Subject: remote-controlled slope mower, 550 mm cut

Hello,

We build grounds-care machines and sell them through dealers to orchards, vineyards and road authorities. Their crews still cut steep banks on foot, and people slip. We want a four-wheeled, remote-controlled lawn mower that does this work while the operator stands on safe ground. We expect to sell 500 a year. It sits in the middle of our price list: cost matters, but dealers must be able to repair it.

The cut is 550 mm wide. It has to work on banks of up to 45 degrees, along them and straight up and down, at 3 km/h or more. The cutting height must be set from the handset, from 30 mm or lower to at least 130 mm. Crews work all day far from any mains supply, in wet grass, dust and stones; short stops to replenish are fine.

It must pass a 1 m gate and go under branches at 750 mm. It travels crosswise in a van, so its length may not exceed 1.25 m. Two people push it up a ramp, so keep it under 170 kg. Our dealers' chargers and test sets are 24 V, and anything electrical on board must suit them.

Guarding and stopping of the cutter should follow ISO 5395. If the radio signal is lost, the machine must stop and stay where it is, also on the steepest bank.

We have a normal fabrication shop with cutting, forming, welding, machining and painting. Our regular suppliers cover moulded plastics and rubber, extrusions, castings, springs, forgings, gears, heat treatment, glass fibre, circuit boards and wiring.

Please send us a proposal.

Regards,
Product management

The designer's answer:

**What a 45 degree bank asks for**

I calculate with 150 kg, or 1,470 N. At 45 degrees 1,040 N of that pulls downhill. I take the centre of mass as 300 mm above the ground, an estimate.

Straight up the bank, with a wheelbase of 760 mm, the rear pair carries 0.5 + 300/760 = 0.895 of the load. On tyres of 180 mm radius each rear wheel then needs 1,040 x 0.18 x 0.895 / 2 = 84 N m. Along the bank, the half track of 389 mm gives a tipping angle of atan(389/300) = 52 degrees. Both figures tell me to keep the heavy things low.

**Energy and layout**

A battery machine is quiet and simple. But blades and drive take about 4 kW, so eight hours need some 30 kWh, or 200 kg of lithium cells at 150 Wh/kg. Swapping hourly packs means eight of them, too dear for a middle-priced machine. I choose a petrol engine for the cutter, with a belt-driven generator for the wheels.

A deck in front of the wheels is easy to reach. Two 360 mm tyres, even touching, and a 660 mm deck make 1,380 mm, over the 1.25 m limit. So the deck hangs under the frame, inside two side plates 600 mm apart over their outer faces. With gear cases and tyres the width becomes 868 mm.

**Wheel drives that leave room for the deck**

A motor on the wheel's own axis would lie 137 to 223 mm above the floor. The raised deck's front lip is there, at 146 to 208 mm. I therefore set each motor 77 mm above its axle, which leaves 6 mm over the deck, and bridge the offset with a gear pair of module 2, 23 and 54 teeth.

With a 25:1 planetary head the ratio is 58.7. A 350 W brushless motor at 3,000 rpm turns the wheel at 51 rpm, or 3.5 km/h. It gives 1.11 x 58.7 x 0.9 = 59 N m rated and 117 N m peak. At peak the pinion's teeth see 2,170 N. Over a 14 mm face that is about 235 MPa in bending, but some 1,000 MPa in contact, so both gears are case-hardened 16MnCr5. The motor's 2 N m brake holds 117 N m at the wheel, against the 84 N m needed.

Along the bank each lower wheel takes about 460 N sideways at 180 mm, or 83 N m. That is at most 54 MPa in the 25 mm axle beside its outer bearing, and about 2.1 kN on bearings 40 mm apart. Two 6005 bearings carry it, with a static rating of about 6.5 kN each.

The case halves are needed 2,000 times a year each. That pays for a gravity die, and they get 3 degrees of draft. Hubs are forged in the same number.

**Lifting the deck**

The deck with engine and generator weighs about 440 N. It hangs on four arms of 195 mm that form a parallelogram, so it stays level. The load is worst nose down on a 45 degree bank, at the lowest cut: 440 x 0.193 = 85 N m. The actuators act there on a lever of 52 mm and need 1,630 N together.

That is too much for one 1,500 N actuator. I use two, at 815 N each. A 25 x 3 mm tube welded through both pairs of front levers keeps the sides in step, and tie rods drive the rear cranks. A 50 mm stroke swings the arms 45 degrees and lowers the cut from 150 to 21 mm. The screws are self-locking.

**Cutter and deck**

A spindle with its own bearings and belt would allow a clutch. Mounting the cutter on the engine's vertical crankshaft saves all that, at the price of blades that coast. Two swinging blades give way to stones. At 3,000 rpm their tips run at 0.275 x 314 = 86 m/s.

Each blade bolt pulls about 30 kN at 60 N m, on threads only 6 mm long. That is some 200 MPa in shear, where S355 begins to yield (355 / 1.73), so the holder is tempered 42CrMo4 plate.

The deck is 3 mm S235, 578 mm wide, which leaves 7 mm to each side plate. I estimate its sway on the bank at under 5 mm. The blade tips run 11 mm inside the skirts, and steel lips and skirts end 4 mm below the cut all round. A frame of 30 mm square tube round the engine stiffens the plate. I estimate its lowest mode at 66 Hz, above the engine's 25 and 50 Hz.

The generator stands behind the engine and slides 24 mm to tension its belt. At 45 degrees the wheels use 1,040 x 0.96 = 1,000 W, or about 1,300 W electrical; it gives 1,500 W. The belt runs in a closed tray.

**Frame, box and wiring**

At 500 a year no press tool pays, so the frame is laser-cut, folded sheet and sawn or rolled tube, welded and powder-coated. Holes that must line up are drilled or reamed after folding or welding.

The control box sits at the rear, away from the exhaust. It holds two 12 V batteries, the drivers and the control board, cooled by an 80 mm fan. Six conduits leave it through glands: on each side one goes forward under the rail, one to the rear motor, and one in a loop to the deck, long enough for the lowest cut. The stop button and a lost signal both open the drive contactor, which closes the brakes, and earth the ignition.

Closed brakes would also keep two people from pushing the mower up a ramp. A yellow button on the box's lid therefore opens them from the batteries while it is held down, with the motors' current at zero and also without a signal. On a bank that would let the mower run away. So the button's cap lies 3 mm below its collar, out of reach of branches, and the controller heeds it only from the turn of the key until the first start or drive. Turning the key again on a bank would still arm it: a tilt switch must block that, and isn't in the model yet.

Wheels, motors, actuators, engine, generator, two lamps and all electrics but the control board are bought, and the electric units outside the box have keyed plugs.

**Assembly and service**

The frame is welded and coated first. Levers and actuators follow, then the gear cases, built on the bench, and then the contents of the box. The finished deck is joined to the frame by four pins, and the wheels go on last. A motor comes off inward with its pinion while the gear case stays shut. A wheel comes off by its four bolts and the axle's nut, whose large washer overlaps the rim. The batteries lift out for work on the board.

**Check against the brief**

- Cut 550 mm: met.
- 45 degrees straight up: missed for continuous work. Rated torque lasts to about 35 degrees; the 84 N m at 45 is within peak, for short climbs only and if the tyres grip. A winch with a rope to the top of the bank must take two thirds of the pull, leaving 84 / 3 = 28 N m and a needed grip coefficient of 0.33.
- 45 degrees straight down: missed. The winch must take two thirds of the pull here too. The motors must still brake up to 1,000 / 3 = 333 W, less losses, but the batteries take only 3.6 A x 28 V = 100 W. A brake resistor, which the model lacks, has to be worked out.
- 45 degrees along the bank: missed on wet grass, else to be tested. The tipping margin is 7 degrees on an estimated centre of mass, and the tyres need a grip coefficient of 1.0, about twice what wet grass gives. The rope must hold the whole machine from above its centre of mass; how far the mower may drive to either side of the rope's anchor is to be tested. The engine's lubrication at that tilt, and straight up and down, also needs its maker's proof, or another engine.
- 3 km/h: met at 3.5 on climbs up to about 35 degrees; on steeper ones the speed is to be tested.
- Cutting height: met, 21 to 150 mm against 30 to 130. The handset gets no height reading, and the deck doesn't float over bumps.
- Size: met, 1,120 mm long (limit 1,250), 868 mm wide (1,000) and 674 mm high (750) with the throttle lever upright.
- Mass under 170 kg: met as modelled, but to be weighed with the additions named below. My sum of the groups is about 149 kg, and 149 + 20 = 169 kg leaves only 1 kg, which petrol and oil, not in the model, can use up. So the additions must come out lighter. Pushing it up a ramp by hand: to be tested. The button on the lid frees the wheels, and letting go of it closes the brakes. On a ramp of 2.5 m to a van's floor at 0.6 m, 169 kg pull back with 1,658 x 0.6 / 2.5 = 398 N, or 199 N for each of two people. Whether they can also push against the drag of its gears and motors is what the test must show.
- 24 V: met in voltage. Two 12 V batteries in series feed the units, the 5 V logic through a converter, and a socket takes the charger. They accept 3.6 A at most, so the current of the dealers' chargers must be asked for.
- All-day work: not shown. The tank as drawn holds 1.3 litres at most; at 4 kW and some 0.35 kg/kWh that lasts 40 minutes. The buyer must say whether stops that often will do, else the tank must grow; time per tank is to be tested.
- ISO 5395: the lips' depth below the cut is met at 4 mm against 3, and thrown objects are to be tested. The stopping time is missed: I estimate that the blades coast for 8 s. A flywheel brake must close as the ignition is earthed; its torque and what releases it have to be worked out, and its stopping time is to be tested.
- Stop and hold on signal loss: brake torque is met, 117 N m against 95 at 169 kg; grip is missed on wet grass unless the winch locks too, which is to be tested.
- Wet grass, dust and stones: missed for the control box, else to be tested. The plugs outside are sealed, but the fan draws outside air into the box through open slots. Both openings need splash-proof filter hoods, and the cooling a new sum: the filters' area and the fan have to be worked out from the heat of the drivers and the regulator.
- Repair by dealers: to be tested in a workshop.
- Cost: not costed; it has to be worked out for 500 a year before release.

**Not ready for a wet bank**

The winch, flywheel brake, filter hoods, brake resistor and tilt switch aren't yet in the model that follows, and may add 20 kg at most. All five hold up its release.

At 169 kg a rear wheel needs 84 x 169 / 150 = 95 N m at 45 degrees. That is still under the brake's 117 N m, but rated torque then lasts to about 32 degrees instead of 35. The drive's 1,300 W become 1,465 W, so the generator's 1,500 W must be checked against the winch's losses, the other loads and the tyres' drag in grass, which also costs some of the 32 degrees. The centre of mass is to be measured with the winch on board.

design.py (build123d, millimetres) builds the pieces and their assembly, and ends with product, the parts list, where each made piece names the folder of its shop programs. Its other words: bodies: what moves as one, the first standing still; joins: how the copies of a body hold; joints: a tree, each at 0 in the pose drawn; stops: copies that meet at the end of a range; loops: pins that close a linkage; couples: gears, screws, belts and cables; rolls: how it runs on the floor; cables: drawn only; order: each copy with the way it comes from, and how far; show: about six seconds of the product at work; along: threaded on before the wire is fixed; in_place: wound, tied or threaded where it sits; yearly: how many are made in a year; spec: the ratings, loads, sizes and flows of such a product; drives: what moves each axis. Part 1 of 4:

FILE: design.py
"""Radio-controlled four-wheel slope mower, 550 mm cut. +x is forward and +y is left."""

from math import acos, asin, atan2, cos, degrees, hypot, pi, radians, sin, sqrt, tan

from build123d import *


RIGHT, LEFT = -1, 1
SIDES = (RIGHT, LEFT)
PLAY, WELD_PLAY = 0.2, 0.6  # between cut faces; across welded and coated ones
EDGE_BREAK = 0.3  # on the large sheet pieces, which are brushed in the flat, and on the cross tube's ends
CLEAR = {3: 3.4, 4: 4.5, 5: 5.5, 6: 6.6, 8: 9, 10: 11}
PITCH = {3: 0.5, 4: 0.7, 5: 0.8, 6: 1, 8: 1.25, 10: 1.5, 12: 1.75, 20: 1.5, 22: 1}
CLINCH_HOLE, WELD_NUT = {5: 6.4, 6: 8.7}, (14, 6.5, 10.5)  # DIN 929 M8: flats, height, pilot
POWER_PLUG, SMALL_PLUG = (26, 1.5, 12), (12, 1, 10)  # the socket's thread, its pitch and its length
PLUG_OUTLET, SMALL_PLUG_L = (30, 21), 26

# Frame
HALF_WIDTH, PLATE_T = 300, 4
NOSE_X, TAIL_X = 465, -460
BEAM_Z, SKID_Z = 361, 58
ARCH_HALF, ARCH_ANGLE, ARCH_R, SKID_R = 300, 21, 790, 70
TUBE, TUBE_WALL, TUBE_R = 30, 2, 3
RAIL_Y = HALF_WIDTH - TUBE / 2
BAY_Y = HALF_WIDTH - TUBE
RAIL_R, CROWN_X, CROWN_Z = 1280, -90, 601
FRONT_X, CHIN_Z = NOSE_X + TUBE, 320
APRON_Z, APRON_ARCH_Z, APRON_LEG, APRON_R, APRON_FLANGE = 162, 238, 34, 40, 30
CROSSBEAM_X = -345
HOOD_T, HOOD_DROP, HOOD_X, HOOD_LIP = 2, 1.5, 46, 26
DIAMONDS, DIAMOND_Y, DIAMOND_SKEW = (265, 459), 132, 8  # along the rail from its crown
VENT_W, VENT_PITCH, VENT_LENGTHS = 10, 20.5, (50, 100, 150, 200, 150, 100, 50)
TIES, LOOM_TIES, TIE_W, TIE_T = (78, 148, 335, 462), (-172, -165), 4.8, 1.2
CONDUIT, CONDUIT_BORE, CONDUIT_OUT = 18, 14.5, 6
LAMP_Y, LAMP_Z, LAMP_SCREWS, LAMP_SCREW_UP, LAMP_BOSS = 154, 371, 24, 63, (14, 4)
THROTTLE_X, THROTTLE_Z, THROTTLE_Y, THROTTLE_LEAN, THROTTLE_T = -172, 592, 255, 34, 3
THROTTLE_HOLES = ((-14, -33), (14, -33))

# Control box
BOX_T, BOX_Y, BOX_FRONT, BOX_REAR = 1.5, 265, -302, -458.5
BOX_Z = BEAM_Z - PLATE_T
LID_Z, LID_SLOPE, LID_LIP = 588, 13, 23
LID_EAVE = 16
LID_SCREW_Y, LID_SCREW_Z = 175, (574, 520)
GLAND_Y, GLAND_Z, GLAND = {"front": 244, "rear": 212, "deck": 180}, 542, (20, 10, 18)  # thread, its length, the body's length
AERIAL_AT, AERIAL_HOLE = (-150, 546), 8
FAN_X, FAN_Z, FAN_HOLES, GRILLE = -378, 439, 71.5, ((24, 7), (39, 8))
LOUVRE_X, LOUVRE_Z, LOUVRE_PITCH, LOUVRE = -376, 446, 28, (78, 12)
PANEL_X, PANEL_HOLE = -381, 22.3
SOCKET_Y, METER_Y, START_Y, BRAKE_Y, SELECTOR_Y, KEY_Y = -209, -120, -24, 37, 97, 218
SOCKET_SCREWS, METER_HOLE = 34, (26, 50)
BATTERY, BATTERY_X, STOP = (98, 151, 95), -406, (260, 18)
STRAP_T, STRAP_W, STRAP_BOLT_Y, PAD_T = 2, 40, 174, 3.5
TRAY, TRAY_Z = (464, 154, 6), 442
TRAY_SCREWS = ((69, 511), (-206, 511), (69, 385), (-69, 385))
BOARD, BOARD_AT, BOARD_HOLES, BOARD_LIFT = (128, 92, 1.6), (0, -28), (118, 82), 8
UNITS = {"driver": (136, 80, 36), "regulator": (90, 54, 30), "contactor": (44, 44, 42), "fuse": (64, 40, 22), "receiver": (46, 28, 14), "shunt": (30, 24, 22)}
UNIT_AT = {"driver": ((150, -34), (-150, -34)), "regulator": ((-168, 42),), "contactor": ((160, 44),), "fuse": ((70, 48),), "receiver": ((-18, 46),), "shunt": ((-82, 44),)}
PLUGS = {"supply": (-44, -37), "left loom": (-54, -14), "right loom": (54, -14), "engine": (54, 14), "left driver": (-44, 38), "lamp switch": (-30, 38), "receiver": (-17, 38),
         "start": (-4, 38), "brake": (-23, 20), "meter": (7, 38), "contactor": (18, 38), "fan": (29, 38), "right driver": (44, 38)}  # on the board
EAR, EAR_T = 12, 2.5

# Wheel drive, measured outward from the side plate along the axle
AXLE_X, TYRE_R, TYRE_W, LUGS, LUG_H = 380, 180, 90, 13, 12
MODULE, GEAR_TEETH, PINION_TEETH, BACKLASH, PLANETARY = 2, 54, 23, 0.1, 25
MOTOR_UP = MODULE * (GEAR_TEETH + PINION_TEETH) / 2
CASE_R, CASE_TOP, CASE_CORNER, BASE_T, COVER_FLANGE, CASE_WALL, DRAFT = 66, 136, 14, 7, 6, 4, 3
ROOM_R, ROOM_H = (59, 29), 20
MOTOR_EARS, MOTOR_EAR = ((-56, 0), (56, 0)), (12, 10)  # the ear's radius and thickness
CASE_BOLTS = ((-52, -52), (52, -52), *[(x, MOTOR_UP + y) for x, y in MOTOR_EARS])
CASE_SCREWS, CASE_DOWELS, DOWEL = ((-48, 104), (48, 104)), ((-58, 54), (58, 54)), 5
BOSS_D, BOSS_IN, BOSS_OUT = 60, 12, 55
AXLE_D, BEARING_D, BEARING_W, RING_D, SEAL = 25, 47, 12, 32, (30, 42, 7)  # two sealed 6005; a DIN 3760 seal shuts the case, which is greased for life
BEARING_Z, BEARING_SHOULDER = (BASE_T - BEARING_W, 35), 40
GEAR_Z, GEAR_W, GEAR_HUB, COLLAR_Z, COLLAR_D = 9, 14, 40, 26, 32
MOTOR_PILOT, MOTOR_SHAFT, MOTOR_D, MOTOR_L, PINION_Z, PINION_HUB = 60, 20, 86, 182, (-2, 21.5), 33  # the pinion's clamped faces; its hub and its recess
END_WASHER, END_SCREW, END_GAP = (32, 4), (6, 16, 13.44), 0.5  # ISO 10642 M6 x 16 and its head, in the shaft's DIN 332 centre hole, tightened to 9 N m
HUB_Z, HUB_D, HUB_FLANGE, HUB_PILOT, WHEEL_PCD = 56, 44, (120, 10), 40, 100
WHEEL_Z, RIM_T, RIM_R, BEAD_R, WELL_R, RIM_W = 89, 2, 93, 76, 66, 84
WHEEL_WASHER, STUD, STUD_L, STUD_RELIEF = (65, 6), 12, 27, (4.7, 4)  # the nut is tightened to 40 N m
AXLE_KEY, AXLE_KEYS, MOTOR_KEY = (8, 7, 4), ((17.5, 16), (73, 28)), (6, 6, 3.5)  # width, height, depth in the shaft; middle, length
PRESS, GEAR_PRESS, SLIP = 0.02, 0.03, 0.04
JOURNAL, BEARING_SEAT = AXLE_D + PRESS / 2, BEARING_D + PRESS  # k5 and H7: the inner rings are tight, and the outer rings slide in
WHEELS = ((1, RIGHT, 17), (1, LEFT, 30), (-1, RIGHT, 30), (-1, LEFT, 30))  # end, side, angle of the bolts
VALVES = (-45, -45, -45, 45)

# Deck lift
PIVOT_X, PIVOT_Z, PIVOT_D, PIN_D = (316, 18), 340, 16, 10
LINK_T, CRANK_Y, LEVER_Y = 6, 260, 304
LEVER, LEVER_TOP, LEVER_LEAN, CROSS_TUBE = 67, 117, 7, (25, 3)
ARM, ARM_DROOP = 195, 8
BUSH_D, BUSH_FLANGE, PIVOT_BOSS_D = 20, 2, 25
CRANK_HUB = (26, 20)
BUSH_Y = CRANK_Y + LINK_T + 1
BOSS_L = HALF_WIDTH - PLATE_T - BUSH_Y - BUSH_FLANGE
LUG_X, LUG_Z, ACTUATOR_Y, LUG_GAP, STROKE = 100, 395, 284, 14, 50
SLEEVE_D, ROD_D, SLEEVE_ENDS, SLEEVE_SCREW = 28, 20, (-36, 22), -25
CLEVIS, CLEVIS_L, TIE_D, TIE_THREAD, TIE_IN = 20, 40, 10, 32, 17

CUT, CUT_HIGH = 550, 150
CUTTER_X, GENERATOR_X, DECK_Z, DECK_T = 70, -187, 208, 3
DECK_GAP = 7  # to each side plate, as the deck sways downhill on its cranks
DECK_X, DECK_L, DECK_Y, DECK_END_Y, DECK_STRAIGHT = 45, 660, HALF_WIDTH - PLATE_T - DECK_GAP, 240, 380
CROSSBEAM_L = 2 * DECK_Y
SKIRT_Z = CUT_HIGH - 4  # lips and skirts end 3 or more below the cut, to ISO 5395
RIB_X, RIB_Y = (-35, 205), 120  # a frame of tube round the engine lifts the deck's lowest mode over 60 Hz
HANGER_Y, HANGER_FOOT = 251.5, 70
CURTAIN_T, CURTAIN_Z, CURTAIN_BOLTS, CURTAIN_BOLT_Z, STRIP_W = 4, 136, (-210, -70, 70, 210), 187, 30
SLITS, SLIT_PITCH, SLIT_W, SLIT_Z = 6, 70, 2, 166
COVER_T, COVER_L, COVER_Y, COVER_Z, COVER_R, COVER_FOOT, COVER_BOLTS = 2, 170, 144, 468, 20, 28, (120, 320)
COVER_SLOT, COVER_SLOT_PITCH, COVER_SLOT_Z, COVER_SLOT_X = (54, 6), 15.5, (401, 293), -192
BUTTON_X, BUTTON_Y, ENTRY_X, ENTRY_Z, ENTRY_D = -152, 101, -256, 296, CONDUIT + 6
ENGINE_PCD, ENGINE_PILOT, CRANK_D, CRANK_END = 203, (70, 4), 25, 170
GENERATOR_R, GENERATOR_FOOT, GENERATOR_SHAFT, GENERATOR_KEY = 66, (96, 204, 10), 17, (5, 5, 3)
GENERATOR_BOLTS, TENSION, DRAW_Z = [(a * 22, b * 88) for a in SIDES for b in SIDES], 24, 8
PULLEY_D, BELT_Z, GROOVE, BELT_H, PULLEY_W = (84, 67), 195, (9.7, 11, 34), 8, 15  # SPZ groove to ISO 4183
PULLEY_Z, PULLEY_HUB, PULLEY_POCKET = (BELT_Z - PULLEY_W / 2, BELT_Z + PULLEY_W / 2), (28, 214), (30, 197)  # hub and pocket: diameter and top
BLADE_T, BLADE_W, BLADE_PIVOT, BLADE_BEVEL, BLADE_BUSH, BLADE_BUSH_BORE = 4, 50, 155, 30, (16, 30, 2.5), 10.2
BLADE_STEP, BLADE_EYE, BLADE_RAMP, BLADE_BEND = 13, 34, 20, 20  # the step keeps every bolt's head above the cut
EYE_Z = CUT_HIGH + BLADE_STEP
HOLDER_Z, HOLDER_W, ADAPTER_PILOT, ADAPTER_HUB, DRIVE_PIN, DRIVE_PCD = EYE_Z + BLADE_T + 0.3, 80, 40, 74, 8, 58
CENTRE_WASHER, CENTRE_BOLT, PULLEY_WASHER = (64, 8), 9.525, (23, 4)  # the centre bolt is tightened to 50 N m, the blades' to 60, the pulley's to 12
GUARD_T, GUARD_X, GUARD_Y, GUARD_Z, GUARD_FOOT, GUARD_GAP = 2, (-272, 146), 54, 183.5, 22, 2
GUARD_BOLTS = [(x, s * 66) for x in (GUARD_X[0] + 14, GUARD_X[1] - 14) for s in SIDES]


def polar(r, angle):
    return r * cos(radians(angle)), r * sin(radians(angle))


def arc_z(x, radius=RAIL_R):
    """Height at x of an arc about the rail's centre."""
    return CROWN_Z - RAIL_R + sqrt(radius**2 - (x - CROWN_X) ** 2)


def lid_z(x, under=0):
    return LID_Z - (BOX_FRONT + BOX_T - x) * tan(radians(LID_SLOPE)) - under / cos(radians(LID_SLOPE))


LEVER_PIN, LEVER_END, ARM_PIN = polar(LEVER, 90 - LEVER_LEAN), polar(LEVER_TOP, 90 - LEVER_LEAN), polar(ARM, 180 + ARM_DROOP)
ROD_X, ROD_Z = PIVOT_X[0] + LEVER_PIN[0], PIVOT_Z + LEVER_PIN[1]
ACTUATOR_L, ACTUATOR_TILT = hypot(ROD_X - LUG_X, ROD_Z - LUG_Z), degrees(atan2(ROD_Z - LUG_Z, ROD_X - LUG_X))
HANGER_X, HANGER_Z = [x + ARM_PIN[0] for x in PIVOT_X], PIVOT_Z + ARM_PIN[1]
LUG_REACH = hypot(PIVOT_X[0] - LUG_X, PIVOT_Z - LUG_Z)
LEVER_ANGLES = [degrees(acos((LEVER**2 + LUG_REACH**2 - length**2) / (2 * LEVER * LUG_REACH))) for length in (ACTUATOR_L, ACTUATOR_L - STROKE)]
SWING = LEVER_ANGLES[0] - LEVER_ANGLES[1]
TIE_L = PIVOT_X[0] - PIVOT_X[1] - 2 * (CLEVIS_L - TIE_IN)
FRONT_TOP, FRONT_LOW = arc_z(FRONT_X), arc_z(NOSE_X, RAIL_R - TUBE)
REAR_TOP, REAR_LOW = arc_z(TAIL_X), arc_z(TAIL_X + TUBE, RAIL_R - TUBE)
RAIL_ENDS = [degrees(asin((x - CROWN_X) / RAIL_R)) + way * 0.5 for x, way in ((TAIL_X, -1), (FRONT_X, 1))]
ON_FLOOR = (Align.CENTER, Align.CENTER, Align.MIN)


# ---------------------------------------------------------------- sketch helpers
def outline(*corners):
    """A closed sketch through corners (x, y) or (x, y, radius)."""
    if sum(a[0] * b[1] - b[0] * a[1] for a, b in zip(corners, corners[1:] + corners[:1])) < 0:
        corners = corners[::-1]
    points, runs = [Vector(c[0], c[1]) for c in corners], []
    for k, (p, c) in enumerate(zip(points, corners)):
        if len(c) < 3 or not c[2]:
            runs.append([p])
            continue
        u, v = (points[k - 1] - p).normalized(), (points[(k + 1) % len(points)] - p).normalized()
        half = acos(u.dot(v)) / 2
        runs.append([p + u * (c[2] / tan(half)), p + (u + v).normalized() * (c[2] / sin(half) - c[2]), p + v * (c[2] / tan(half))])
    edges = []
    for run, following in zip(runs, runs[1:] + runs[:1]):
        if len(run) == 3:
            edges.append(Edge.make_three_point_arc(*run))
        if (following[0] - run[-1]).length > 1e-6:
            edges.append(Edge.make_line(run[-1], following[0]))
    return Face(Wire(edges))


def folded(path, t, r=None):
    """Section of a sheet t thick that lies to the left of path; bends have the inside radius r, or a corner's own."""
    points = [Vector(p[0], p[1]) for p in path]
    ways = [(b - a).normalized() for a, b in zip(points, points[1:])]
    near, far = [], []
    for k, p in enumerate(points):
        u, v = ways[max(k - 1, 0)], ways[min(k, len(ways) - 1)]
        q = p + Vector(-u.Y - v.Y, u.X + v.X) * (t / (1 + u.dot(v)))
        inside = path[k][2] if len(path[k]) > 2 else r or t
        radii = (0, 0) if k in (0, len(ways)) else (inside + t, inside) if u.cross(v).Z > 0 else (inside, inside + t)
        near.append((p.X, p.Y, radii[0]))
        far.append((q.X, q.Y, radii[1]))
    return outline(*near, *far[::-1])


def link(a, ra, b, rb):
    """Two circles and the tangents between them."""
    a, b = Vector(a), Vector(b)
    way, open_by = degrees(atan2((b - a).Y, (b - a).X)), degrees(acos((ra - rb) / (b - a).length))
    on_a, on_b = (lambda t: a + Vector(polar(ra, way + t))), (lambda t: b + Vector(polar(rb, way + t)))
    return Face(Wire([Edge.make_three_point_arc(on_a(open_by), on_a(180), on_a(-open_by)), Edge.make_line(on_a(-open_by), on_b(-open_by)),
                      Edge.make_three_point_arc(on_b(-open_by), on_b(0), on_b(open_by)), Edge.make_line(on_b(open_by), on_a(open_by))]))


def tube_section():
    with BuildSketch(mode=Mode.PRIVATE) as section:
        RectangleRounded(TUBE, TUBE, TUBE_R)
        RectangleRounded(TUBE - 2 * TUBE_WALL, TUBE - 2 * TUBE_WALL, TUBE_R - TUBE_WALL, mode=Mode.SUBTRACT)
    return section.sketch


def gear_outline(teeth):
    """Involute teeth of 20 degrees, with the fillet that the hob leaves; one tooth stands on +x."""
    pitch = MODULE * teeth / 2
    base, root, tip = pitch * cos(radians(20)), pitch - 1.25 * MODULE, pitch + MODULE
    involute = lambda r: tan(acos(base / r)) - acos(base / r)
    half = lambda r: degrees((pi * MODULE / 2 - BACKLASH) / (2 * pitch) + involute(pitch) - involute(r))
    start = max(base, root + 0.4 * MODULE)
    flank = [(r, half(r)) for r in (start + (tip - start) * k / 4 for k in range(5))]
    foot, edges = (root, half(start) + degrees(0.15 * MODULE / root)), []
    for k in range(teeth):
        at = lambda p, side, turn=k: polar(p[0], 360 * turn / teeth + side * p[1])
        edges += [Edge.make_line(at(foot, -1), at(flank[0], -1)), Edge.make_spline([Vector(at(p, -1)) for p in flank]), Edge.make_line(at(flank[-1], -1), at(flank[-1], 1)),
                  Edge.make_spline([Vector(at(p, 1)) for p in flank[::-1]]), Edge.make_line(at(flank[0], 1), at(foot, 1)), Edge.make_line(at(foot, 1), at(foot, -1, k + 1))]
    return Face(Wire(edges))


def keyway_top(shaft, key):
    """How far a hub's DIN 6885 keyway reaches from the axis."""
    return shaft / 2 + key[1] - key[2] + 0.3


def keyway(shaft, key):
    return outline((0, -key[0] / 2), (keyway_top(shaft, key), -key[0] / 2), (keyway_top(shaft, key), key[0] / 2), (0, key[0] / 2))


def groove(d, z):
    """Corners of a belt groove, going up."""
    top, bottom = GROOVE[0] / 2, GROOVE[0] / 2 - GROOVE[1] * tan(radians(GROOVE[2] / 2))
    return [(d / 2, z - top), (d / 2 - GROOVE[1], z - bottom), (d / 2 - GROOVE[1], z + bottom), (d / 2, z + top)]


def ring_profile(bore, outside, z0, z1, edge=0.5):
    """Half section of a ring with its four edges broken."""
    a, b = bore / 2, outside / 2
    return [(a + edge, z0), (b - edge, z0), (b, z0 + edge), (b, z1 - edge), (b - edge, z1), (a + edge, z1), (a, z1 - edge), (a, z0 + edge)]


def turned(*corners):
    """A solid of revolution about z from corners (r, z) or (r, z, radius)."""
    with BuildPart(mode=Mode.PRIVATE) as part:
        revolve(Plane.XZ * outline(*corners), Axis.Z)
    return part.part


def brush(part, edge):
    """Breaks the cut edges on both skins of the sheet piece that is being built; round holes keep theirs, and with no edge it stays as the laser leaves it."""
    if not edge:
        return
    beside, skins, cut = {}, part.faces().sort_by(SortBy.AREA)[-2:], []
    for face in part.faces():
        for rim in face.edges():
            beside.setdefault(rim, []).append(face)
    for face in skins:
        for rim in face.edges():
            other, middle = next((f for f in beside[rim] if f != face), face), rim @ 0.5
            if face.normal_at(middle).dot(other.normal_at(middle)) < 0.999:
                cut.append(rim)
            elif other not in skins:
                skins.append(other)
    chamfer([rim for rim in cut if not rim.is_closed], edge)


def along(origin, way, x_dir=None):
    """A place whose z points that way."""
    return Plane(origin, x_dir=x_dir or ((0, 1, 0) if abs(way[0]) > 0.9 else (1, 0, 0)), z_dir=way).location


def plug_insert(size, grow=0):
    """The contacts' carrier, with the groove that keys it."""
    r, key = 0.35 * size[0] + grow, 0.15 * size[0] - 2 * grow
    with BuildSketch(mode=Mode.PRIVATE) as section:
        Circle(r)
        with Locations((r, 0)):
            Rectangle(2 * key, key, mode=Mode.SUBTRACT)
    return section.sketch


def socket(size, foot=4):
    """A keyed, threaded socket that stands on z = 0, on a foot that reaches into its unit"""
    d, _, long = size
    with BuildPart(mode=Mode.PRIVATE) as part:
        add(turned((0, -foot), (d / 2, -foot), (d / 2, long - 0.5), (d / 2 - 0.5, long), (0, long)))
        extrude(Pos(0, 0, long / 2) * plug_insert(size, 0.1), long, dir=(0, 0, 1), mode=Mode.SUBTRACT)
    return part.part


# ---------------------------------------------------------------- frame
def make_side_plate_right(edge=EDGE_BREAK):
    """The origin lies on the floor under the outer face."""
    with BuildPart() as part:
        with BuildSketch(Plane.YZ):
            add(folded([(TUBE, BEAM_Z), (0, BEAM_Z), (0, 0)], PLATE_T))
        extrude(amount=FRONT_X, both=True)
        with BuildSketch(Plane.XZ):
            add(outline((TAIL_X, SKID_Z, SKID_R), (-ARCH_HALF, SKID_Z, SKID_R), (0, SKID_Z + ARCH_HALF * tan(radians(ARCH_ANGLE)), ARCH_R),
                        (ARCH_HALF, SKID_Z, SKID_R), (NOSE_X, SKID_Z, SKID_R), (NOSE_X, CROWN_Z), (TAIL_X, CROWN_Z)))
            with Locations((AXLE_X, TYRE_R), (-AXLE_X, TYRE_R)):
                Circle(BOSS_D / 2 + PLAY, mode=Mode.SUBTRACT)
                with Locations((0, MOTOR_UP)):
                    Circle(MOTOR_PILOT / 2 + 0.5, mode=Mode.SUBTRACT)
                with Locations(*CASE_BOLTS):
                    Circle(CLEAR[8] / 2, mode=Mode.SUBTRACT)
        extrude(amount=2 * TUBE, both=True, mode=Mode.INTERSECT)
        with Locations(*[along((x, 0, PIVOT_Z), (0, -1, 0)) for x in PIVOT_X]):
            Hole((PIVOT_D + 0.5) / 2, PLATE_T)
        brush(part, edge)
    return part.part


def make_side_plate_left(edge=EDGE_BREAK):
    with BuildPart() as part:
        add(make_side_plate_right(edge))
        mirror(about=Plane.XZ, mode=Mode.REPLACE)
    return part.part


def make_top_rail():
    with BuildPart() as part:
        with BuildSketch(Plane.YZ.offset(CROWN_X)):
            with Locations((0, CROWN_Z - TUBE / 2)):
                add(tube_section())
        revolve(axis=Axis((CROWN_X, 0, CROWN_Z - RAIL_R), (0, 1, 0)))
        split(bisect_by=Plane((FRONT_X, 0, FRONT_TOP), z_dir=(FRONT_LOW - FRONT_TOP, 0, TUBE)))
        split(bisect_by=Plane((TAIL_X, 0, REAR_TOP), z_dir=(REAR_TOP - REAR_LOW, 0, TUBE)))
    return part.part


def post(outer, inner):
    """A tube mitred from the height outer at +x to inner at -x."""
    with BuildPart() as part:
        extrude(tube_section(), outer + 1)
        split(bisect_by=Plane((TUBE / 2, 0, outer), z_dir=(inner - outer, 0, TUBE)), keep=Keep.BOTTOM)
    return part.part


def make_front_post():
    return post(FRONT_TOP - CHIN_Z, FRONT_LOW - CHIN_Z)


def make_rear_post():
    return post(REAR_TOP - BEAM_Z, REAR_LOW - BEAM_Z)


def make_crossbeam():
    with BuildPart() as part:
        extrude(tube_section(), CROSSBEAM_L / 2, both=True)
    return part.part


def apron(top, edge):
    """The outer face lies at x = 0; the flange points to -x and clears the side plates' folds."""
    half = HALF_WIDTH - PLATE_T
    leg, neck = half - APRON_LEG, min(top, BOX_Z - PLATE_T) - 3 * PLATE_T
    with BuildPart() as part:
        with BuildSketch(Plane.XZ):
            add(folded([(0, 0), (0, top), (-APRON_FLANGE, top)], PLATE_T))
        extrude(amount=half, both=True)
        with BuildSketch(Plane.YZ):
            shoulder = [(half, neck), (half - PLATE_T, neck + PLATE_T), (half - PLATE_T, CROWN_Z)]
            side = [(leg, APRON_ARCH_Z, APRON_R), (leg, APRON_Z, 16), (half, APRON_Z), *(shoulder if top > CHIN_Z else [(half, CROWN_Z)])]
            add(outline(*side, *[(-c[0], *c[1:]) for c in side[::-1]]))
        extrude(amount=2 * APRON_FLANGE, both=True, mode=Mode.INTERSECT)
        brush(part, edge)
    return part.part


def make_front_apron(edge=EDGE_BREAK):
    return apron(CHIN_Z, edge)


def make_rear_apron(edge=EDGE_BREAK):
    return apron(BOX_Z, edge)


def on_rail(run, drop=0):
    """A plane tangent to the rails, that far along them from the crown."""
    turn = run / RAIL_R
    return Plane((CROWN_X + (RAIL_R - drop) * sin(turn), 0, CROWN_Z - RAIL_R + (RAIL_R - drop) * cos(turn)), x_dir=(cos(turn), 0, -sin(turn)), z_dir=(sin(turn), 0, cos(turn)))


def make_hood(edge=EDGE_BREAK):
    radius, face, flat = RAIL_R - HOOD_DROP, FRONT_X - HOOD_DROP, 10
    rear, front = (asin((x - CROWN_X) / radius) for x in (HOOD_X + flat, face - flat))
    tangent = lambda turn, x: CROWN_Z - RAIL_R + (radius - (x - CROWN_X) * sin(turn)) / cos(turn)
    knee = CROWN_X + radius * sin((rear + front) / 2) / cos((front - rear) / 2)
    with BuildPart() as part:
        with BuildSketch(Plane.XZ):
            add(folded([(face, CHIN_Z), (face, tangent(front, face)), (knee, tangent(rear, knee), radius - HOOD_T),
                        (HOOD_X, tangent(rear, HOOD_X)), (HOOD_X, tangent(rear, HOOD_X) - HOOD_LIP)], HOOD_T))
        extrude(amount=BAY_Y, both=True)
        for k, length in enumerate(VENT_LENGTHS):
            step = k - len(VENT_LENGTHS) // 2
            with BuildSketch(*[on_rail(run + step * VENT_PITCH) for run in DIAMONDS]):
                with Locations(*[(0, s * (DIAMOND_Y + step * DIAMOND_SKEW)) for s in SIDES]):
                    RectangleRounded(VENT_W, length, 4)
        with BuildSketch(*[on_rail(run) for run in TIES if run > HOOD_X - CROWN_X]):  # ways for the cable ties
            with Locations(*[(0, s * BAY_Y) for s in SIDES]):
                Rectangle(TIE_W + 1.2, 4)
        extrude(amount=-3 * HOOD_T, mode=Mode.SUBTRACT)
        with BuildSketch(Plane.YZ.offset(face)):
            with Locations(*[(s * LAMP_Y, LAMP_Z) for s in SIDES]):
                Circle(LAMP_BOSS[0] / 2 + 1)
                with Locations(*[(s * LAMP_SCREWS / 2, LAMP_SCREW_UP) for s in SIDES]):
                    Circle(CLEAR[4] / 2)
        extrude(amount=-HOOD_T, mode=Mode.SUBTRACT)
        brush(part, edge)
    return part.part


BRACKET_UP = arc_z(THROTTLE_X) + THROTTLE_T - THROTTLE_Z


def make_throttle_bracket():
    """The origin lies on the throttle's axis, in the face that carries it."""
    with BuildPart() as part:
        with BuildSketch(Plane.YZ):
            add(folded([(0, -42), (0, BRACKET_UP), (-30, BRACKET_UP)], THROTTLE_T))
        extrude(amount=25, both=True)
        with BuildSketch(Plane.XY.offset(BRACKET_UP)):
            with GridLocations(24, 1, 2, 1), Locations((0, -20)):
                SlotOverall(13, 5)
        extrude(amount=-THROTTLE_T, mode=Mode.SUBTRACT)
        with Locations(*[along((x, 0, z), (0, 1, 0)) for x, z in THROTTLE_HOLES]):
            Hole(CLEAR[5] / 2, THROTTLE_T)
    return part.part


BOSS_PROFILE = ring_profile(BUSH_D, PIVOT_BOSS_D, 0, BOSS_L)
BUSH_BORE, BUSH_SEAT, BUSH_END = PIVOT_D / 2 + 0.05, BUSH_D / 2 + PRESS, BUSH_FLANGE + BOSS_L - 1
BUSH_PROFILE = [(BUSH_BORE + 0.4, 0), (PIVOT_BOSS_D / 2 - 0.3, 0), (PIVOT_BOSS_D / 2, 0.3), (PIVOT_BOSS_D / 2, BUSH_FLANGE), (BUSH_SEAT, BUSH_FLANGE), (BUSH_SEAT, BUSH_END - 0.5),
                (BUSH_SEAT - 0.5, BUSH_END), (BUSH_BORE + 0.4, BUSH_END), (BUSH_BORE, BUSH_END - 0.4), (BUSH_BORE, 0.4)]


def make_pivot_boss():
    return turned(*BOSS_PROFILE)


def make_pivot_bush():
    return turned(*BUSH_PROFILE)


def make_actuator_lug():
    with BuildPart() as part:
        with BuildSketch():
            add(outline((-22, BEAM_Z - LUG_Z), (9, BEAM_Z - LUG_Z), (11, 11, 10), (-19, 11, 14)))
            Circle((PIN_D + PLAY) / 2, mode=Mode.SUBTRACT)
        extrude(amount=LINK_T)
    return part.part


# ---------------------------------------------------------------- control box
BOX_FLOOR = BOX_Z + BOX_T
BOX_TOP = lid_z(BOX_FRONT - 12, BOX_T)


def make_box_shell(edge=EDGE_BREAK):
    """The front wall and both ends."""
    back = BOX_REAR + BOX_T
    with BuildPart() as part:
        with BuildSketch(Plane.XY.offset(BOX_FLOOR)):
            add(folded([(back, -BOX_Y), (BOX_FRONT, -BOX_Y), (BOX_FRONT, BOX_Y), (back, BOX_Y)], BOX_T))
        extrude(amount=BOX_TOP - BOX_FLOOR)
        with BuildSketch(Plane.XZ):
            add(outline((back + 2, BOX_FLOOR), (0, BOX_FLOOR), (0, BOX_TOP), (BOX_FRONT - 12, BOX_TOP), (back + 2, lid_z(back + 2, BOX_T)), (back, lid_z(back, BOX_T) - 2), (back, BOX_FLOOR + 2)))
        extrude(amount=HALF_WIDTH, both=True, mode=Mode.INTERSECT)
        with BuildSketch(Plane((FAN_X, -BOX_Y, FAN_Z), x_dir=(1, 0, 0), z_dir=(0, -1, 0))):
            for radius, wide in GRILLE:
                reach = 45 - degrees((wide + 6) / 2 / radius)
                with PolarLocations(0, 4):
                    SlotArc(Edge.make_three_point_arc(*[polar(radius, 45 + k * reach) for k in (-1, 0, 1)]), wide)
            Circle(10)
            with Locations(*[(s * FAN_HOLES / 2, s * FAN_HOLES / 2) for s in SIDES]):
                Circle(CLEAR[4] / 2)
        extrude(amount=-BOX_T, mode=Mode.SUBTRACT)
        with BuildSketch(Plane.XZ.offset(-BOX_Y)):
            with Locations((LOUVRE_X, LOUVRE_Z)), GridLocations(1, LOUVRE_PITCH, 1, 4):
                SlotOverall(*LOUVRE)
        extrude(amount=BOX_T, mode=Mode.SUBTRACT)
        with BuildSketch(Plane.YZ.offset(BOX_FRONT)):
            with Locations(*[(s * y, GLAND_Z) for s in SIDES for y in GLAND_Y.values()]):
                Circle(GLAND[0] / 2 + PLAY)
            with Locations(AERIAL_AT):
                Circle(AERIAL_HOLE / 2)
            with Locations(*[(s * LID_SCREW_Y, LID_SCREW_Z[0]) for s in SIDES]):
                Circle(CLINCH_HOLE[5] / 2)
            with Locations(*TRAY_SCREWS):
                Circle(CLEAR[4] / 2)
        extrude(amount=-BOX_T, mode=Mode.SUBTRACT)
        brush(part, edge)
    return part.part


def make_box_floor(edge=EDGE_BREAK):
    """The floor and the rear wall."""
    with BuildPart() as part:
        with BuildSketch(Plane.XZ):
            add(folded([(BOX_REAR, lid_z(BOX_REAR, BOX_T) - 3), (BOX_REAR, BOX_Z), (BOX_FRONT, BOX_Z)], BOX_T))
        extrude(amount=BOX_Y, both=True)
        fillet(part.edges().filter_by(Axis.Z).group_by(Axis.X)[-1], 2 * BOX_T)
        with Locations(*[along((BOX_REAR, s * LID_SCREW_Y, LID_SCREW_Z[1]), (-1, 0, 0)) for s in SIDES]):
            Hole(CLINCH_HOLE[5] / 2, BOX_T)
        with Locations(*[(BATTERY_X, s * STRAP_BOLT_Y, BOX_FLOOR) for s in SIDES]):
            Hole(CLINCH_HOLE[6] / 2, BOX_T)
        with Locations(*[(BOX_REAR + 14 + APRON_FLANGE, s * (BOX_Y - 40), BOX_FLOOR) for s in SIDES]):
            Hole(3, BOX_T)  # drains
        brush(part, edge)
    return part.part


PANEL = Plane((PANEL_X, 0, lid_z(PANEL_X)), x_dir=(cos(radians(LID_SLOPE)), 0, sin(radians(LID_SLOPE))), z_dir=(-sin(radians(LID_SLOPE)), 0, cos(radians(LID_SLOPE))))


def make_box_lid(edge=EDGE_BREAK):
    """Its eaves hang over both ends of the box, behind the rails."""
    front, rear, half = BOX_FRONT + BOX_T, BOX_REAR - BOX_T, BOX_Y + 0.5
    eave, ends = half + 2 * BOX_T + 0.5, [(x - PANEL_X) / cos(radians(LID_SLOPE)) for x in (rear + 3 * BOX_T, front - 3 * BOX_T)]
    with BuildPart() as part:
        with BuildSketch(Plane.XZ):
            add(folded([(front, LID_Z - LID_LIP), (front, LID_Z), (rear, lid_z(rear)), (rear, BOX_Z + 2)], BOX_T))
        extrude(amount=half, both=True)
        with BuildSketch(Plane(PANEL.origin + PANEL.x_dir * ends[0], x_dir=(0, 1, 0), z_dir=PANEL.x_dir)):
            add(folded([(eave, -LID_EAVE), (eave, 0), (-eave, 0), (-eave, -LID_EAVE)], BOX_T))
        extrude(amount=ends[1] - ends[0])
        brush(part, edge)
        with BuildSketch(PANEL):
            with Locations(*[(0, y) for y in (SOCKET_Y, START_Y, BRAKE_Y, SELECTOR_Y, KEY_Y)]):
                Circle(PANEL_HOLE / 2)
            with Locations(*[(0, SOCKET_Y + s * SOCKET_SCREWS / 2) for s in SIDES]):
                Circle(CLEAR[3] / 2)
            with Locations((0, METER_Y)):
                Rectangle(*METER_HOLE)
        extrude(amount=-BOX_T, mode=Mode.SUBTRACT)
        with Locations(*[along((x, s * LID_SCREW_Y, z), (way, 0, 0)) for x, z, way in zip((front, rear), LID_SCREW_Z, (1, -1)) for s in SIDES]):
            Hole(CLEAR[6] / 2, BOX_T)
    return part.part


def unit_screws(kind):
    return [(x + s * (UNITS[kind][0] + EAR) / 2, y) for x, y in UNIT_AT[kind] for s in SIDES]


UNIT_SCREWS = [p for kind in UNITS for p in unit_screws(kind)]
BOARD_SCREWS = [(BOARD_AT[0] + a * BOARD_HOLES[0] / 2, BOARD_AT[1] + b * BOARD_HOLES[1] / 2) for a in SIDES for b in SIDES]
TRAY_TAPS = {4: UNIT_SCREWS + [(-y, z - TRAY_Z) for y, z in TRAY_SCREWS], 3: BOARD_SCREWS}


def make_electronics_plate():
    """Carries the electrics and spreads the drivers' heat into the box"""
    with BuildPart() as part:
        with BuildSketch():
            RectangleRounded(*TRAY[:2], 6)
        extrude(amount=TRAY[2])
        for size, places in TRAY_TAPS.items():
            with Locations(*places):
                Hole(size / 2)
    return part.part


def make_battery_strap():
    half, top = BATTERY[1] + PLAY, BATTERY[2] + PAD_T
    with BuildPart() as part:
        with BuildSketch(Plane.YZ):
            add(folded([(-STRAP_BOLT_Y - 12, 0), (-half, 0), (-half, top), (half, top), (half, 0), (STRAP_BOLT_Y + 12, 0)], STRAP_T))
        extrude(amount=STRAP_W / 2, both=True)
        with Locations(*[(0, s * STRAP_BOLT_Y) for s in SIDES]):
            Hole(CLEAR[6] / 2)
    return part.part


def make_battery_stop():
    with BuildPart() as part:
        with BuildSketch(Plane.XZ):
            add(folded([(0, STOP[1]), (0, 0), (STOP[1], 0)], BOX_T))
        extrude(amount=STOP[0] / 2, both=True)
    return part.part


def make_control_board():
    with BuildPart() as part:
        with BuildSketch():
            Rectangle(*BOARD[:2])
            with GridLocations(*BOARD_HOLES, 2, 2):
                Circle(1.6, mode=Mode.SUBTRACT)
        extrude(amount=BOARD[2])
    return part.part


# ---------------------------------------------------------------- wheel drive
COVER_TOP, SHOULDER_Z = BASE_T + COVER_FLANGE, BEARING_Z[1] + BEARING_W + PLAY
SLOPE = tan(radians(DRAFT))


def case_outline(grow=0):
    r = CASE_R + grow
    return outline((-r, -r, CASE_CORNER + grow), (r, -r, CASE_CORNER + grow), (r, CASE_TOP + grow, r), (-r, CASE_TOP + grow, r))


def gear_room(grow, z):
    return Pos(0, 0, z) * link((0, 0), ROOM_R[0] + grow, (0, MOTOR_UP), ROOM_R[1] + grow)


def base_casting(stock=0):
    """The base as cast, with that much on the faces that are machined."""
    with BuildPart() as part:
        loft([Pos(0, 0, z) * case_outline((z - BASE_T) * SLOPE) for z in (-stock, BASE_T + stock)])
        boss = BOSS_D / 2 + stock
        add(turned((0, -BOSS_IN - stock), (boss, -BOSS_IN - stock), (boss + (BOSS_IN * SLOPE if stock else 0), 0), (0, 0)))
    return part.part


def make_gear_case_base():
    """Its boss is the pilot in the side plate; the joint with the cover and the motor's pilot take flange sealant."""
    seat = BEARING_SEAT / 2
    with BuildPart() as part:
        add(base_casting())
        chamfer(part.edges().group_by(Axis.Z)[0], 1)
        add(turned((0, BEARING_Z[0] - 2), (BEARING_SHOULDER / 2, BEARING_Z[0] - 2), (BEARING_SHOULDER / 2, BEARING_Z[0]), (seat, BEARING_Z[0]), (seat, BASE_T - 0.5), (seat + 0.5, BASE_T), (0, BASE_T)), mode=Mode.SUBTRACT)
        with Locations((0, 0, BASE_T)):
            for places, d in (([(0, MOTOR_UP)], MOTOR_PILOT), (CASE_BOLTS, CLEAR[8]), (CASE_DOWELS, DOWEL - PRESS), (CASE_SCREWS, 5)):
                with Locations(*places):
                    Hole(d / 2, BASE_T)
        with Locations(along((0, MOTOR_UP, 0), (0, 0, -1))):
            CounterSinkHole(MOTOR_PILOT / 2, MOTOR_PILOT / 2 + 0.5, BASE_T, 90)
    return part.part


def cover_casting(stock=0):
    top, boss = BASE_T + ROOM_H, BOSS_D / 2
    with BuildPart() as room:
        loft([gear_room((top - z) * SLOPE, z) for z in (BASE_T - stock, top)])
        fillet(room.edges().group_by(Axis.Z)[-1], 2)
    with BuildPart() as part:
        loft([Pos(0, 0, z) * case_outline((BASE_T - z) * SLOPE) for z in (BASE_T - stock, COVER_TOP)])
        loft([gear_room(CASE_WALL + (top - z) * SLOPE, z) for z in (COVER_TOP, top + CASE_WALL)])
        fillet(part.edges().group_by(Axis.Z)[-1], 4)
        fillet(part.faces().filter_by_position(Axis.Z, COVER_TOP - 0.1, COVER_TOP + 0.1)[0].inner_wires()[0].edges(), 1.8)
        add(turned((0, top), (boss + 6, top), (boss + 6, top + CASE_WALL), (boss, top + CASE_WALL, 4), (boss - (BOSS_OUT - top) * SLOPE, BOSS_OUT, 1), (0, BOSS_OUT)))
        add(room.part, mode=Mode.SUBTRACT)
    return part.part


def make_gear_case_cover():
    seat, top = BEARING_SEAT / 2, BASE_T + ROOM_H
    with BuildPart() as part:
        add(cover_casting())
        add(turned((0, top), (seat + 0.5, top), (seat, top + 0.5), (seat, SHOULDER_Z), (SEAL[1] / 2, SHOULDER_Z), (SEAL[1] / 2, BOSS_OUT - 0.5),
                   (SEAL[1] / 2 + 0.5, BOSS_OUT), (0, BOSS_OUT)), mode=Mode.SUBTRACT)
        with Locations((0, 0, COVER_TOP)):
            for places, d in ((CASE_BOLTS, CLEAR[8]), (CASE_DOWELS, DOWEL + PRESS), (CASE_SCREWS, CLEAR[5])):
                with Locations(*places):
                    Hole(d / 2, COVER_FLANGE)
    return part.part


def gear_blank(teeth, bore, hub, z0, z1):
    """Half section of a gear before its teeth are cut; where z1 lies under the teeth's face, the hub is a recess."""
    tip, a, b = MODULE * (teeth + 2) / 2, GEAR_Z, GEAR_Z + GEAR_W
    lower = [(hub / 2, z0), (hub / 2, a)] if z0 < a else []
    return [(bore / 2 + 0.5, z0), *lower, (tip, a), (tip, b), (hub / 2, b), (hub / 2, z1), (bore / 2 + 0.5, z1), (bore / 2, z1 - 0.5), (bore / 2, z0 + 0.5)]


GEAR_BLANK = gear_blank(GEAR_TEETH, JOURNAL - GEAR_PRESS, GEAR_HUB, GEAR_Z, COLLAR_Z)
PINION_BLANK = gear_blank(PINION_TEETH, MOTOR_SHAFT + SLIP, PINION_HUB, *PINION_Z)


def gear(blank, teeth, shaft, key):
    with BuildPart() as part:
        add(turned(*blank))
        extrude(gear_outline(teeth), BOSS_OUT, both=True, mode=Mode.INTERSECT)
        extrude(keyway(shaft, key), BOSS_OUT, both=True, mode=Mode.SUBTRACT)
    return part.part


def make_output_gear():
    return gear(GEAR_BLANK, GEAR_TEETH, AXLE_D, AXLE_KEY)


def make_pinion():
    """Slides on to the motor's keyed shaft, where an end washer clamps it to the shoulder; it passes the pilot's bore, so the motor comes off inward with the case shut."""
    return gear(PINION_BLANK, PINION_TEETH, MOTOR_SHAFT, MOTOR_KEY)


def make_gear_spacer():
    """Lies between the output gear and the bearing's inner ring."""
    return disc((RING_D, GEAR_Z - BASE_T), AXLE_D + PLAY)


AXLE_END = WHEEL_Z + RIM_T - 1
AXLE_PROFILE = [(0, BEARING_Z[0]), (AXLE_D / 2 - 1, BEARING_Z[0]), (JOURNAL / 2, BEARING_Z[0] + 1), (JOURNAL / 2, COLLAR_Z), (COLLAR_D / 2, COLLAR_Z), (COLLAR_D / 2, BEARING_Z[1]),
                (JOURNAL / 2, BEARING_Z[1]), (JOURNAL / 2, AXLE_END - 1), (AXLE_D / 2 - 1, AXLE_END), (STUD_RELIEF[0], AXLE_END),
                (STUD_RELIEF[0], AXLE_END + STUD_RELIEF[1]), (STUD / 2, AXLE_END + STUD_RELIEF[1]), (STUD / 2, AXLE_END + STUD_L - 1.2), (STUD / 2 - 1.2, AXLE_END + STUD_L), (0, AXLE_END + STUD_L)]


def make_axle():
    with BuildPart() as part:
        add(turned(*AXLE_PROFILE))
        with BuildSketch(Plane.YZ.offset(AXLE_D / 2 - AXLE_KEY[2])):
            for middle, length in AXLE_KEYS:
                with Locations((0, middle)):
                    SlotOverall(length, AXLE_KEY[0], rotation=90)
        extrude(amount=AXLE_KEY[1], mode=Mode.SUBTRACT)
    return part.part


SEAL_SLEEVE_PROFILE = ring_profile(JOURNAL + SLIP, SEAL[0], BEARING_Z[1] + BEARING_W, HUB_Z, 0.4)


def make_seal_sleeve():
    return turned(*SEAL_SLEEVE_PROFILE)


HUB_FACE, HUB_END, HUB_BORE = WHEEL_Z - RIM_T, WHEEL_Z + RIM_T, JOURNAL + SLIP
HUB_PROFILE = [(HUB_BORE / 2 + 0.5, HUB_Z), (HUB_D / 2 - 1, HUB_Z), (HUB_D / 2, HUB_Z + 1), (HUB_D / 2, HUB_FACE - HUB_FLANGE[1] - 3), (HUB_D / 2 + 3, HUB_FACE - HUB_FLANGE[1]),
               (HUB_FLANGE[0] / 2, HUB_FACE - HUB_FLANGE[1]), (HUB_FLANGE[0] / 2, HUB_FACE - 1), (HUB_FLANGE[0] / 2 - 1, HUB_FACE), (HUB_PILOT / 2, HUB_FACE), (HUB_PILOT / 2, HUB_END - 1),
               (HUB_PILOT / 2 - 1, HUB_END), (HUB_BORE / 2 + 0.5, HUB_END), (HUB_BORE / 2, HUB_END - 0.5), (HUB_BORE / 2, HUB_Z + 0.5)]
WHEEL_BOLTS = [polar(WHEEL_PCD / 2, 90 * k) for k in range(4)]


def make_hub():
    with BuildPart() as part:
        add(turned(*HUB_PROFILE))
        extrude(keyway(AXLE_D, AXLE_KEY), HUB_END, mode=Mode.SUBTRACT)
        with Locations(*[(x, y, HUB_FACE) for x, y in WHEEL_BOLTS]):
            Hole(5, HUB_FLANGE[1])
    return part.part


def disc(size, hole):
    with BuildPart() as part:
        Cylinder(size[0] / 2, size[1], align=ON_FLOOR)
        Hole(hole / 2)
    return part.part


def make_wheel_washer():
    return disc(WHEEL_WASHER, STUD + 1)


# ---------------------------------------------------------------- deck lift
def crank(top, arm):
    """A lever that stands up from the pivot, with or without the arm that carries the deck."""
    with BuildPart() as part:
        with BuildSketch() as sketch:
            add(link((0, 0), 21 if arm else 18, LEVER_END if top else LEVER_PIN, 18 if top else 15))
            if arm:
                add(link((0, 0), 21, ARM_PIN, 15))
                fillet(sketch.vertices().sort_by_distance((-20, 20, 0))[0], 26)
            Circle((PIVOT_D + 0.1) / 2, mode=Mode.SUBTRACT)
            with Locations(LEVER_PIN, *([ARM_PIN] if arm else [])):
                Circle((PIN_D + 0.1) / 2, mode=Mode.SUBTRACT)
            if top:
                with Locations(LEVER_END):
                    Circle((CROSS_TUBE[0] + PLAY) / 2, mode=Mode.SUBTRACT)
        extrude(amount=LINK_T)
    return part.part


def make_front_crank():
    return crank(True, True)


def make_rear_crank():
    return crank(False, True)


def make_outer_lever():
    return crank(True, False)


CRANK_HUB_PROFILE = ring_profile(PIVOT_D + 0.1, CRANK_HUB[0], 0, CRANK_HUB[1])


def make_crank_hub():
    """Keeps the rear crank square on its pin when the deck pulls sideways on a slope"""
    return turned(*CRANK_HUB_PROFILE)


CROSS_TUBE_L = 2 * (LEVER_Y + LINK_T + 2)


def make_cross_tube():
    """Welded through the tops of all four levers, it keeps both sides of the lift in step and shares a blow on the deck between the actuators."""
    return turned(*ring_profile(CROSS_TUBE[0] - 2 * CROSS_TUBE[1], CROSS_TUBE[0], 0, CROSS_TUBE_L, EDGE_BREAK))


def make_rod_sleeve():
    """Lengthens the actuator's rod, to which a screw in shear pins it; the origin lies on the lever's pin."""
    with BuildPart() as part:
        with BuildSketch(Plane.XY.offset(SLEEVE_ENDS[0])):
            Circle(SLEEVE_D / 2)
            Circle(ROD_D / 2, mode=Mode.SUBTRACT)
        extrude(amount=SLEEVE_ENDS[1] - SLEEVE_ENDS[0])
        with Locations(along((0, 0, 0), (0, 1, 0))):
            Hole((PIN_D + 0.1) / 2)
        with Locations(along((0, SLEEVE_D / 2, SLEEVE_SCREW), (0, 1, 0))):
            CounterBoreHole(6 / 2, CLEAR[6] / 2, SLEEVE_D / 2)
    return part.part


def make_tie_rod():
    return turned((0, 0), (TIE_D / 2 - 0.8, 0), (TIE_D / 2, 0.8), (TIE_D / 2, TIE_L - 0.8), (TIE_D / 2 - 0.8, TIE_L), (0, TIE_L))


# ---------------------------------------------------------------- deck and cutter
ENGINE_BOLTS = [polar(ENGINE_PCD / 2, 120 * k) for k in range(3)]
COVER_FEET = [(a * COVER_BOLTS[0] / 2, b * COVER_BOLTS[1] / 2) for a in SIDES for b in SIDES]

DECK_SIDE = [(-DECK_L / 2 + 10, DECK_END_Y), (-DECK_STRAIGHT / 2, DECK_Y), (DECK_STRAIGHT / 2, DECK_Y), (DECK_L / 2 - 10, DECK_END_Y)]
DECK_LIP, RIB_L = DECK_Z - SKIRT_Z, RIB_X[1] - RIB_X[0] - TUBE
DRAW_X = GENERATOR_X - GENERATOR_R - TENSION / 2 - 2 - LINK_T


def make_deck_plate(edge=EDGE_BREAK):
    """The origin lies in the middle of its top face."""
    end = DECK_L / 2
    with BuildPart() as part:
        with BuildSketch(Plane.XZ):
            add(folded([(end, -DECK_LIP), (end, 0), (-end, 0), (-end, -DECK_LIP)], DECK_T))
        extrude(amount=DECK_Y, both=True)
        with BuildSketch():
            side = [(-DECK_L, DECK_END_Y), *DECK_SIDE, (DECK_L, DECK_END_Y)]
            add(outline(*side, *[(x, -y) for x, y in side[::-1]]))
            with Locations((CUTTER_X - DECK_X, 0)):
                Circle(ENGINE_PILOT[0] / 2 + PLAY, mode=Mode.SUBTRACT)
                with Locations(*ENGINE_BOLTS):
                    Circle(CLEAR[10] / 2, mode=Mode.SUBTRACT)
            with Locations((GENERATOR_X - DECK_X, 0)):
                SlotCenterToCenter(TENSION, PULLEY_HUB[0] + 4, mode=Mode.SUBTRACT)
                with Locations(*GENERATOR_BOLTS):
                    Circle(WELD_NUT[2] / 2, mode=Mode.SUBTRACT)
                with Locations(*COVER_FEET):
                    Circle(CLINCH_HOLE[6] / 2, mode=Mode.SUBTRACT)
            with Locations((-DECK_X, 0)), Locations(*GUARD_BOLTS):
                Circle(CLINCH_HOLE[6] / 2, mode=Mode.SUBTRACT)
        extrude(amount=-DECK_LIP, mode=Mode.INTERSECT)
        with Locations(*[along((a * end, y, CURTAIN_BOLT_Z - DECK_Z), (a, 0, 0)) for a in SIDES for y in CURTAIN_BOLTS]):
            Hole(CLEAR[6] / 2, DECK_T)
        brush(part, edge)
    return part.part


def make_deck_skirt(edge=EDGE_BREAK):
    """Runs from lip to lip; its upper corners clear their bends"""
    (x0, y0), (x1, y1) = DECK_SIDE[2:]
    x = DECK_L / 2 - DECK_T - PLAY
    y = y1 + (x - x1) * (y1 - y0) / (x1 - x0)
    with BuildPart() as part:
        with BuildSketch():
            add(folded([(x, y), (x0, y0), (-x0, y0), (-x, y)], DECK_T))
        extrude(amount=DECK_LIP - DECK_T)
        upper = part.edges().group_by(Axis.Z)[-1].sort_by(Axis.X)
        chamfer([upper[0], upper[-1]], DECK_T + 1)
        brush(part, edge)
    return part.part


def make_deck_rib():
    with BuildPart() as part:
        extrude(tube_section(), RIB_L / 2, both=True)
    return part.part


def make_tension_lug():
    """The draw screw bears on it and pulls the generator back"""
    with BuildPart() as part:
        with BuildSketch():
            add(outline((-20, -DRAW_Z), (20, -DRAW_Z), (12, 12, 6), (-12, 12, 6)))
            Circle(CLEAR[6] / 2, mode=Mode.SUBTRACT)
        extrude(amount=LINK_T)
    return part.part


def make_deck_hanger():
    with BuildPart() as part:
        with BuildSketch():
            add(outline((-HANGER_FOOT / 2, DECK_Z - HANGER_Z), (HANGER_FOOT / 2, DECK_Z - HANGER_Z), (13, 15, 15), (-13, 15, 15)))
            Circle((PIN_D + PLAY) / 2, mode=Mode.SUBTRACT)
        extrude(amount=LINK_T)
    return part.part


def make_generator_cover(edge=EDGE_BREAK):
    high, foot = COVER_Z - DECK_Z, COVER_Y + COVER_FOOT
    with BuildPart() as part:
        with BuildSketch(Plane.YZ):
            add(folded([(foot, COVER_T), (COVER_Y, COVER_T), (COVER_Y, high, COVER_R), (-COVER_Y, high, COVER_R), (-COVER_Y, COVER_T), (-foot, COVER_T)], COVER_T))
        extrude(amount=COVER_L / 2, both=True)
        with BuildSketch(Plane.XZ):
            with Locations(*[(COVER_SLOT_X - GENERATOR_X, z - DECK_Z) for z in COVER_SLOT_Z]), GridLocations(COVER_SLOT_PITCH, 1, 7, 1):
                RectangleRounded(*COVER_SLOT[::-1], 2)
            with Locations((ENTRY_X - GENERATOR_X, ENTRY_Z - DECK_Z)):
                Circle(ENTRY_D / 2)
                Rectangle(ENTRY_D, CONDUIT + 2, align=(Align.MAX, Align.CENTER))  # the conduit comes out sideways
        extrude(amount=foot, both=True, mode=Mode.SUBTRACT)
        with Locations(*[(BUTTON_X - GENERATOR_X, s * BUTTON_Y, high) for s in SIDES]):
            Hole(PANEL_HOLE / 2, COVER_T)
        with Locations(*[(x, y, COVER_T) for x, y in COVER_FEET]):
            Hole(CLEAR[6] / 2, COVER_T)
        brush(part, edge)
    return part.part


def make_belt_guard(edge=EDGE_BREAK):
    """A tray that shuts in the belt and both pulleys; only the adapter's hub passes its floor"""
    (rear, front), top, foot, relief = GUARD_X, DECK_Z - DECK_T - GUARD_T, GUARD_Y + GUARD_FOOT, 2 * GUARD_T + 0.5
    with BuildPart() as part:
        with BuildSketch(Plane.YZ.offset(rear + relief)):
            add(folded([(-foot, top), (-GUARD_Y, top), (-GUARD_Y, GUARD_Z), (GUARD_Y, GUARD_Z), (GUARD_Y, top), (foot, top)], GUARD_T))
        extrude(amount=front - rear - 2 * relief)
        with BuildSketch(Plane.XZ):
            add(folded([(rear, top + GUARD_T - 0.5), (rear, GUARD_Z), (front, GUARD_Z), (front, top + GUARD_T - 0.5)], GUARD_T))
        extrude(amount=GUARD_Y - relief, both=True)
        with Locations((CUTTER_X, 0, GUARD_Z + GUARD_T)):
            Hole(ADAPTER_HUB / 2 + GUARD_GAP, GUARD_T)
        with Locations(*[(x, y, top + GUARD_T) for x, y in GUARD_BOLTS]):
            Hole(CLEAR[6] / 2, GUARD_T)
        brush(part, edge)
    return part.part


def bolted_strip(corners, t, edge=0):
    with BuildPart() as part:
        with BuildSketch():
            add(outline(*corners))
            with Locations(*[(y, 0) for y in CURTAIN_BOLTS]):
                Circle(CLEAR[6] / 2, mode=Mode.SUBTRACT)
        extrude(amount=t)
        brush(part, edge)
    return part.part


STRIP_Y, HEM, SLIT_TOP = DECK_END_Y - 6, CURTAIN_Z - CURTAIN_BOLT_Z, SLIT_Z - CURTAIN_BOLT_Z
SLIT_CORNERS = [((k - (SLITS - 1) / 2) * SLIT_PITCH + side * SLIT_W / 2, z) for k in range(SLITS) for side, z in ((-1, HEM), (-1, SLIT_TOP), (1, SLIT_TOP), (1, HEM))]
CURTAIN_CORNERS = [(-STRIP_Y, HEM, 2), *SLIT_CORNERS, (STRIP_Y, HEM, 2), (STRIP_Y, STRIP_W / 2, 2), (-STRIP_Y, STRIP_W / 2, 2)]


def make_curtain():
    """Hangs outside the steel lip, which keeps it off the blades; the slits let its hem give way to the grass."""
    return bolted_strip(CURTAIN_CORNERS, CURTAIN_T)


def make_curtain_strip(edge=EDGE_BREAK):
    return bolted_strip([(a * STRIP_Y, b * STRIP_W / 2, 2) for a, b in ((-1, -1), (1, -1), (1, 1), (-1, 1))], DECK_T, edge)


ADAPTER_Z, PIN_DEPTH = HOLDER_Z + LINK_T, 10
DRIVE_PINS = [(0, s * DRIVE_PCD / 2) for s in SIDES]


def pulley_rim(d):
    """Corners of a pulley's rim, going up."""
    return [(d / 2 - 0.5, PULLEY_Z[0]), (d / 2, PULLEY_Z[0] + 0.5), *groove(d, BELT_Z), (d / 2, PULLEY_Z[1] - 0.5), (d / 2 - 0.5, PULLEY_Z[1])]


def pulley_bore(shaft, top, bottom):
    """Corners of a pulley's bore, going down."""
    r = (shaft + SLIP) / 2
    return [(r + 0.5, top), (r, top - 0.5), (r, bottom + 0.5), (r + 0.5, bottom)]


ADAPTER_PROFILE = [(ADAPTER_PILOT / 2 - 0.5, HOLDER_Z + 1), (ADAPTER_PILOT / 2, HOLDER_Z + 1.5), (ADAPTER_PILOT / 2, ADAPTER_Z), (ADAPTER_HUB / 2 - 1, ADAPTER_Z), (ADAPTER_HUB / 2, ADAPTER_Z + 1),
                   (ADAPTER_HUB / 2, PULLEY_Z[0]), *pulley_rim(PULLEY_D[0]), *pulley_bore(CRANK_D, PULLEY_Z[1], HOLDER_Z + 1)]
PULLEY_PROFILE = [(PULLEY_POCKET[0] / 2, PULLEY_POCKET[1]), (PULLEY_POCKET[0] / 2, PULLEY_Z[0] + 0.5), (PULLEY_POCKET[0] / 2 + 0.5, PULLEY_Z[0]), *pulley_rim(PULLEY_D[1]), (PULLEY_HUB[0] / 2, PULLEY_Z[1]),
                  (PULLEY_HUB[0] / 2, PULLEY_HUB[1] - 0.5), (PULLEY_HUB[0] / 2 - 0.5, PULLEY_HUB[1]), *pulley_bore(GENERATOR_SHAFT, PULLEY_HUB[1], PULLEY_POCKET[1])]


def make_blade_adapter():
    with BuildPart() as part:
        add(turned(*ADAPTER_PROFILE))
        extrude(keyway(CRANK_D, AXLE_KEY), DECK_Z, mode=Mode.SUBTRACT)
        with Locations(*[along((x, y, ADAPTER_Z), (0, 0, -1)) for x, y in DRIVE_PINS]):
            Hole((DRIVE_PIN - PRESS) / 2, PIN_DEPTH)
    return part.part


def make_generator_pulley():
    with BuildPart() as part:
        add(turned(*PULLEY_PROFILE))
        extrude(keyway(GENERATOR_SHAFT, GENERATOR_KEY), PULLEY_HUB[1], mode=Mode.SUBTRACT)
    return part.part
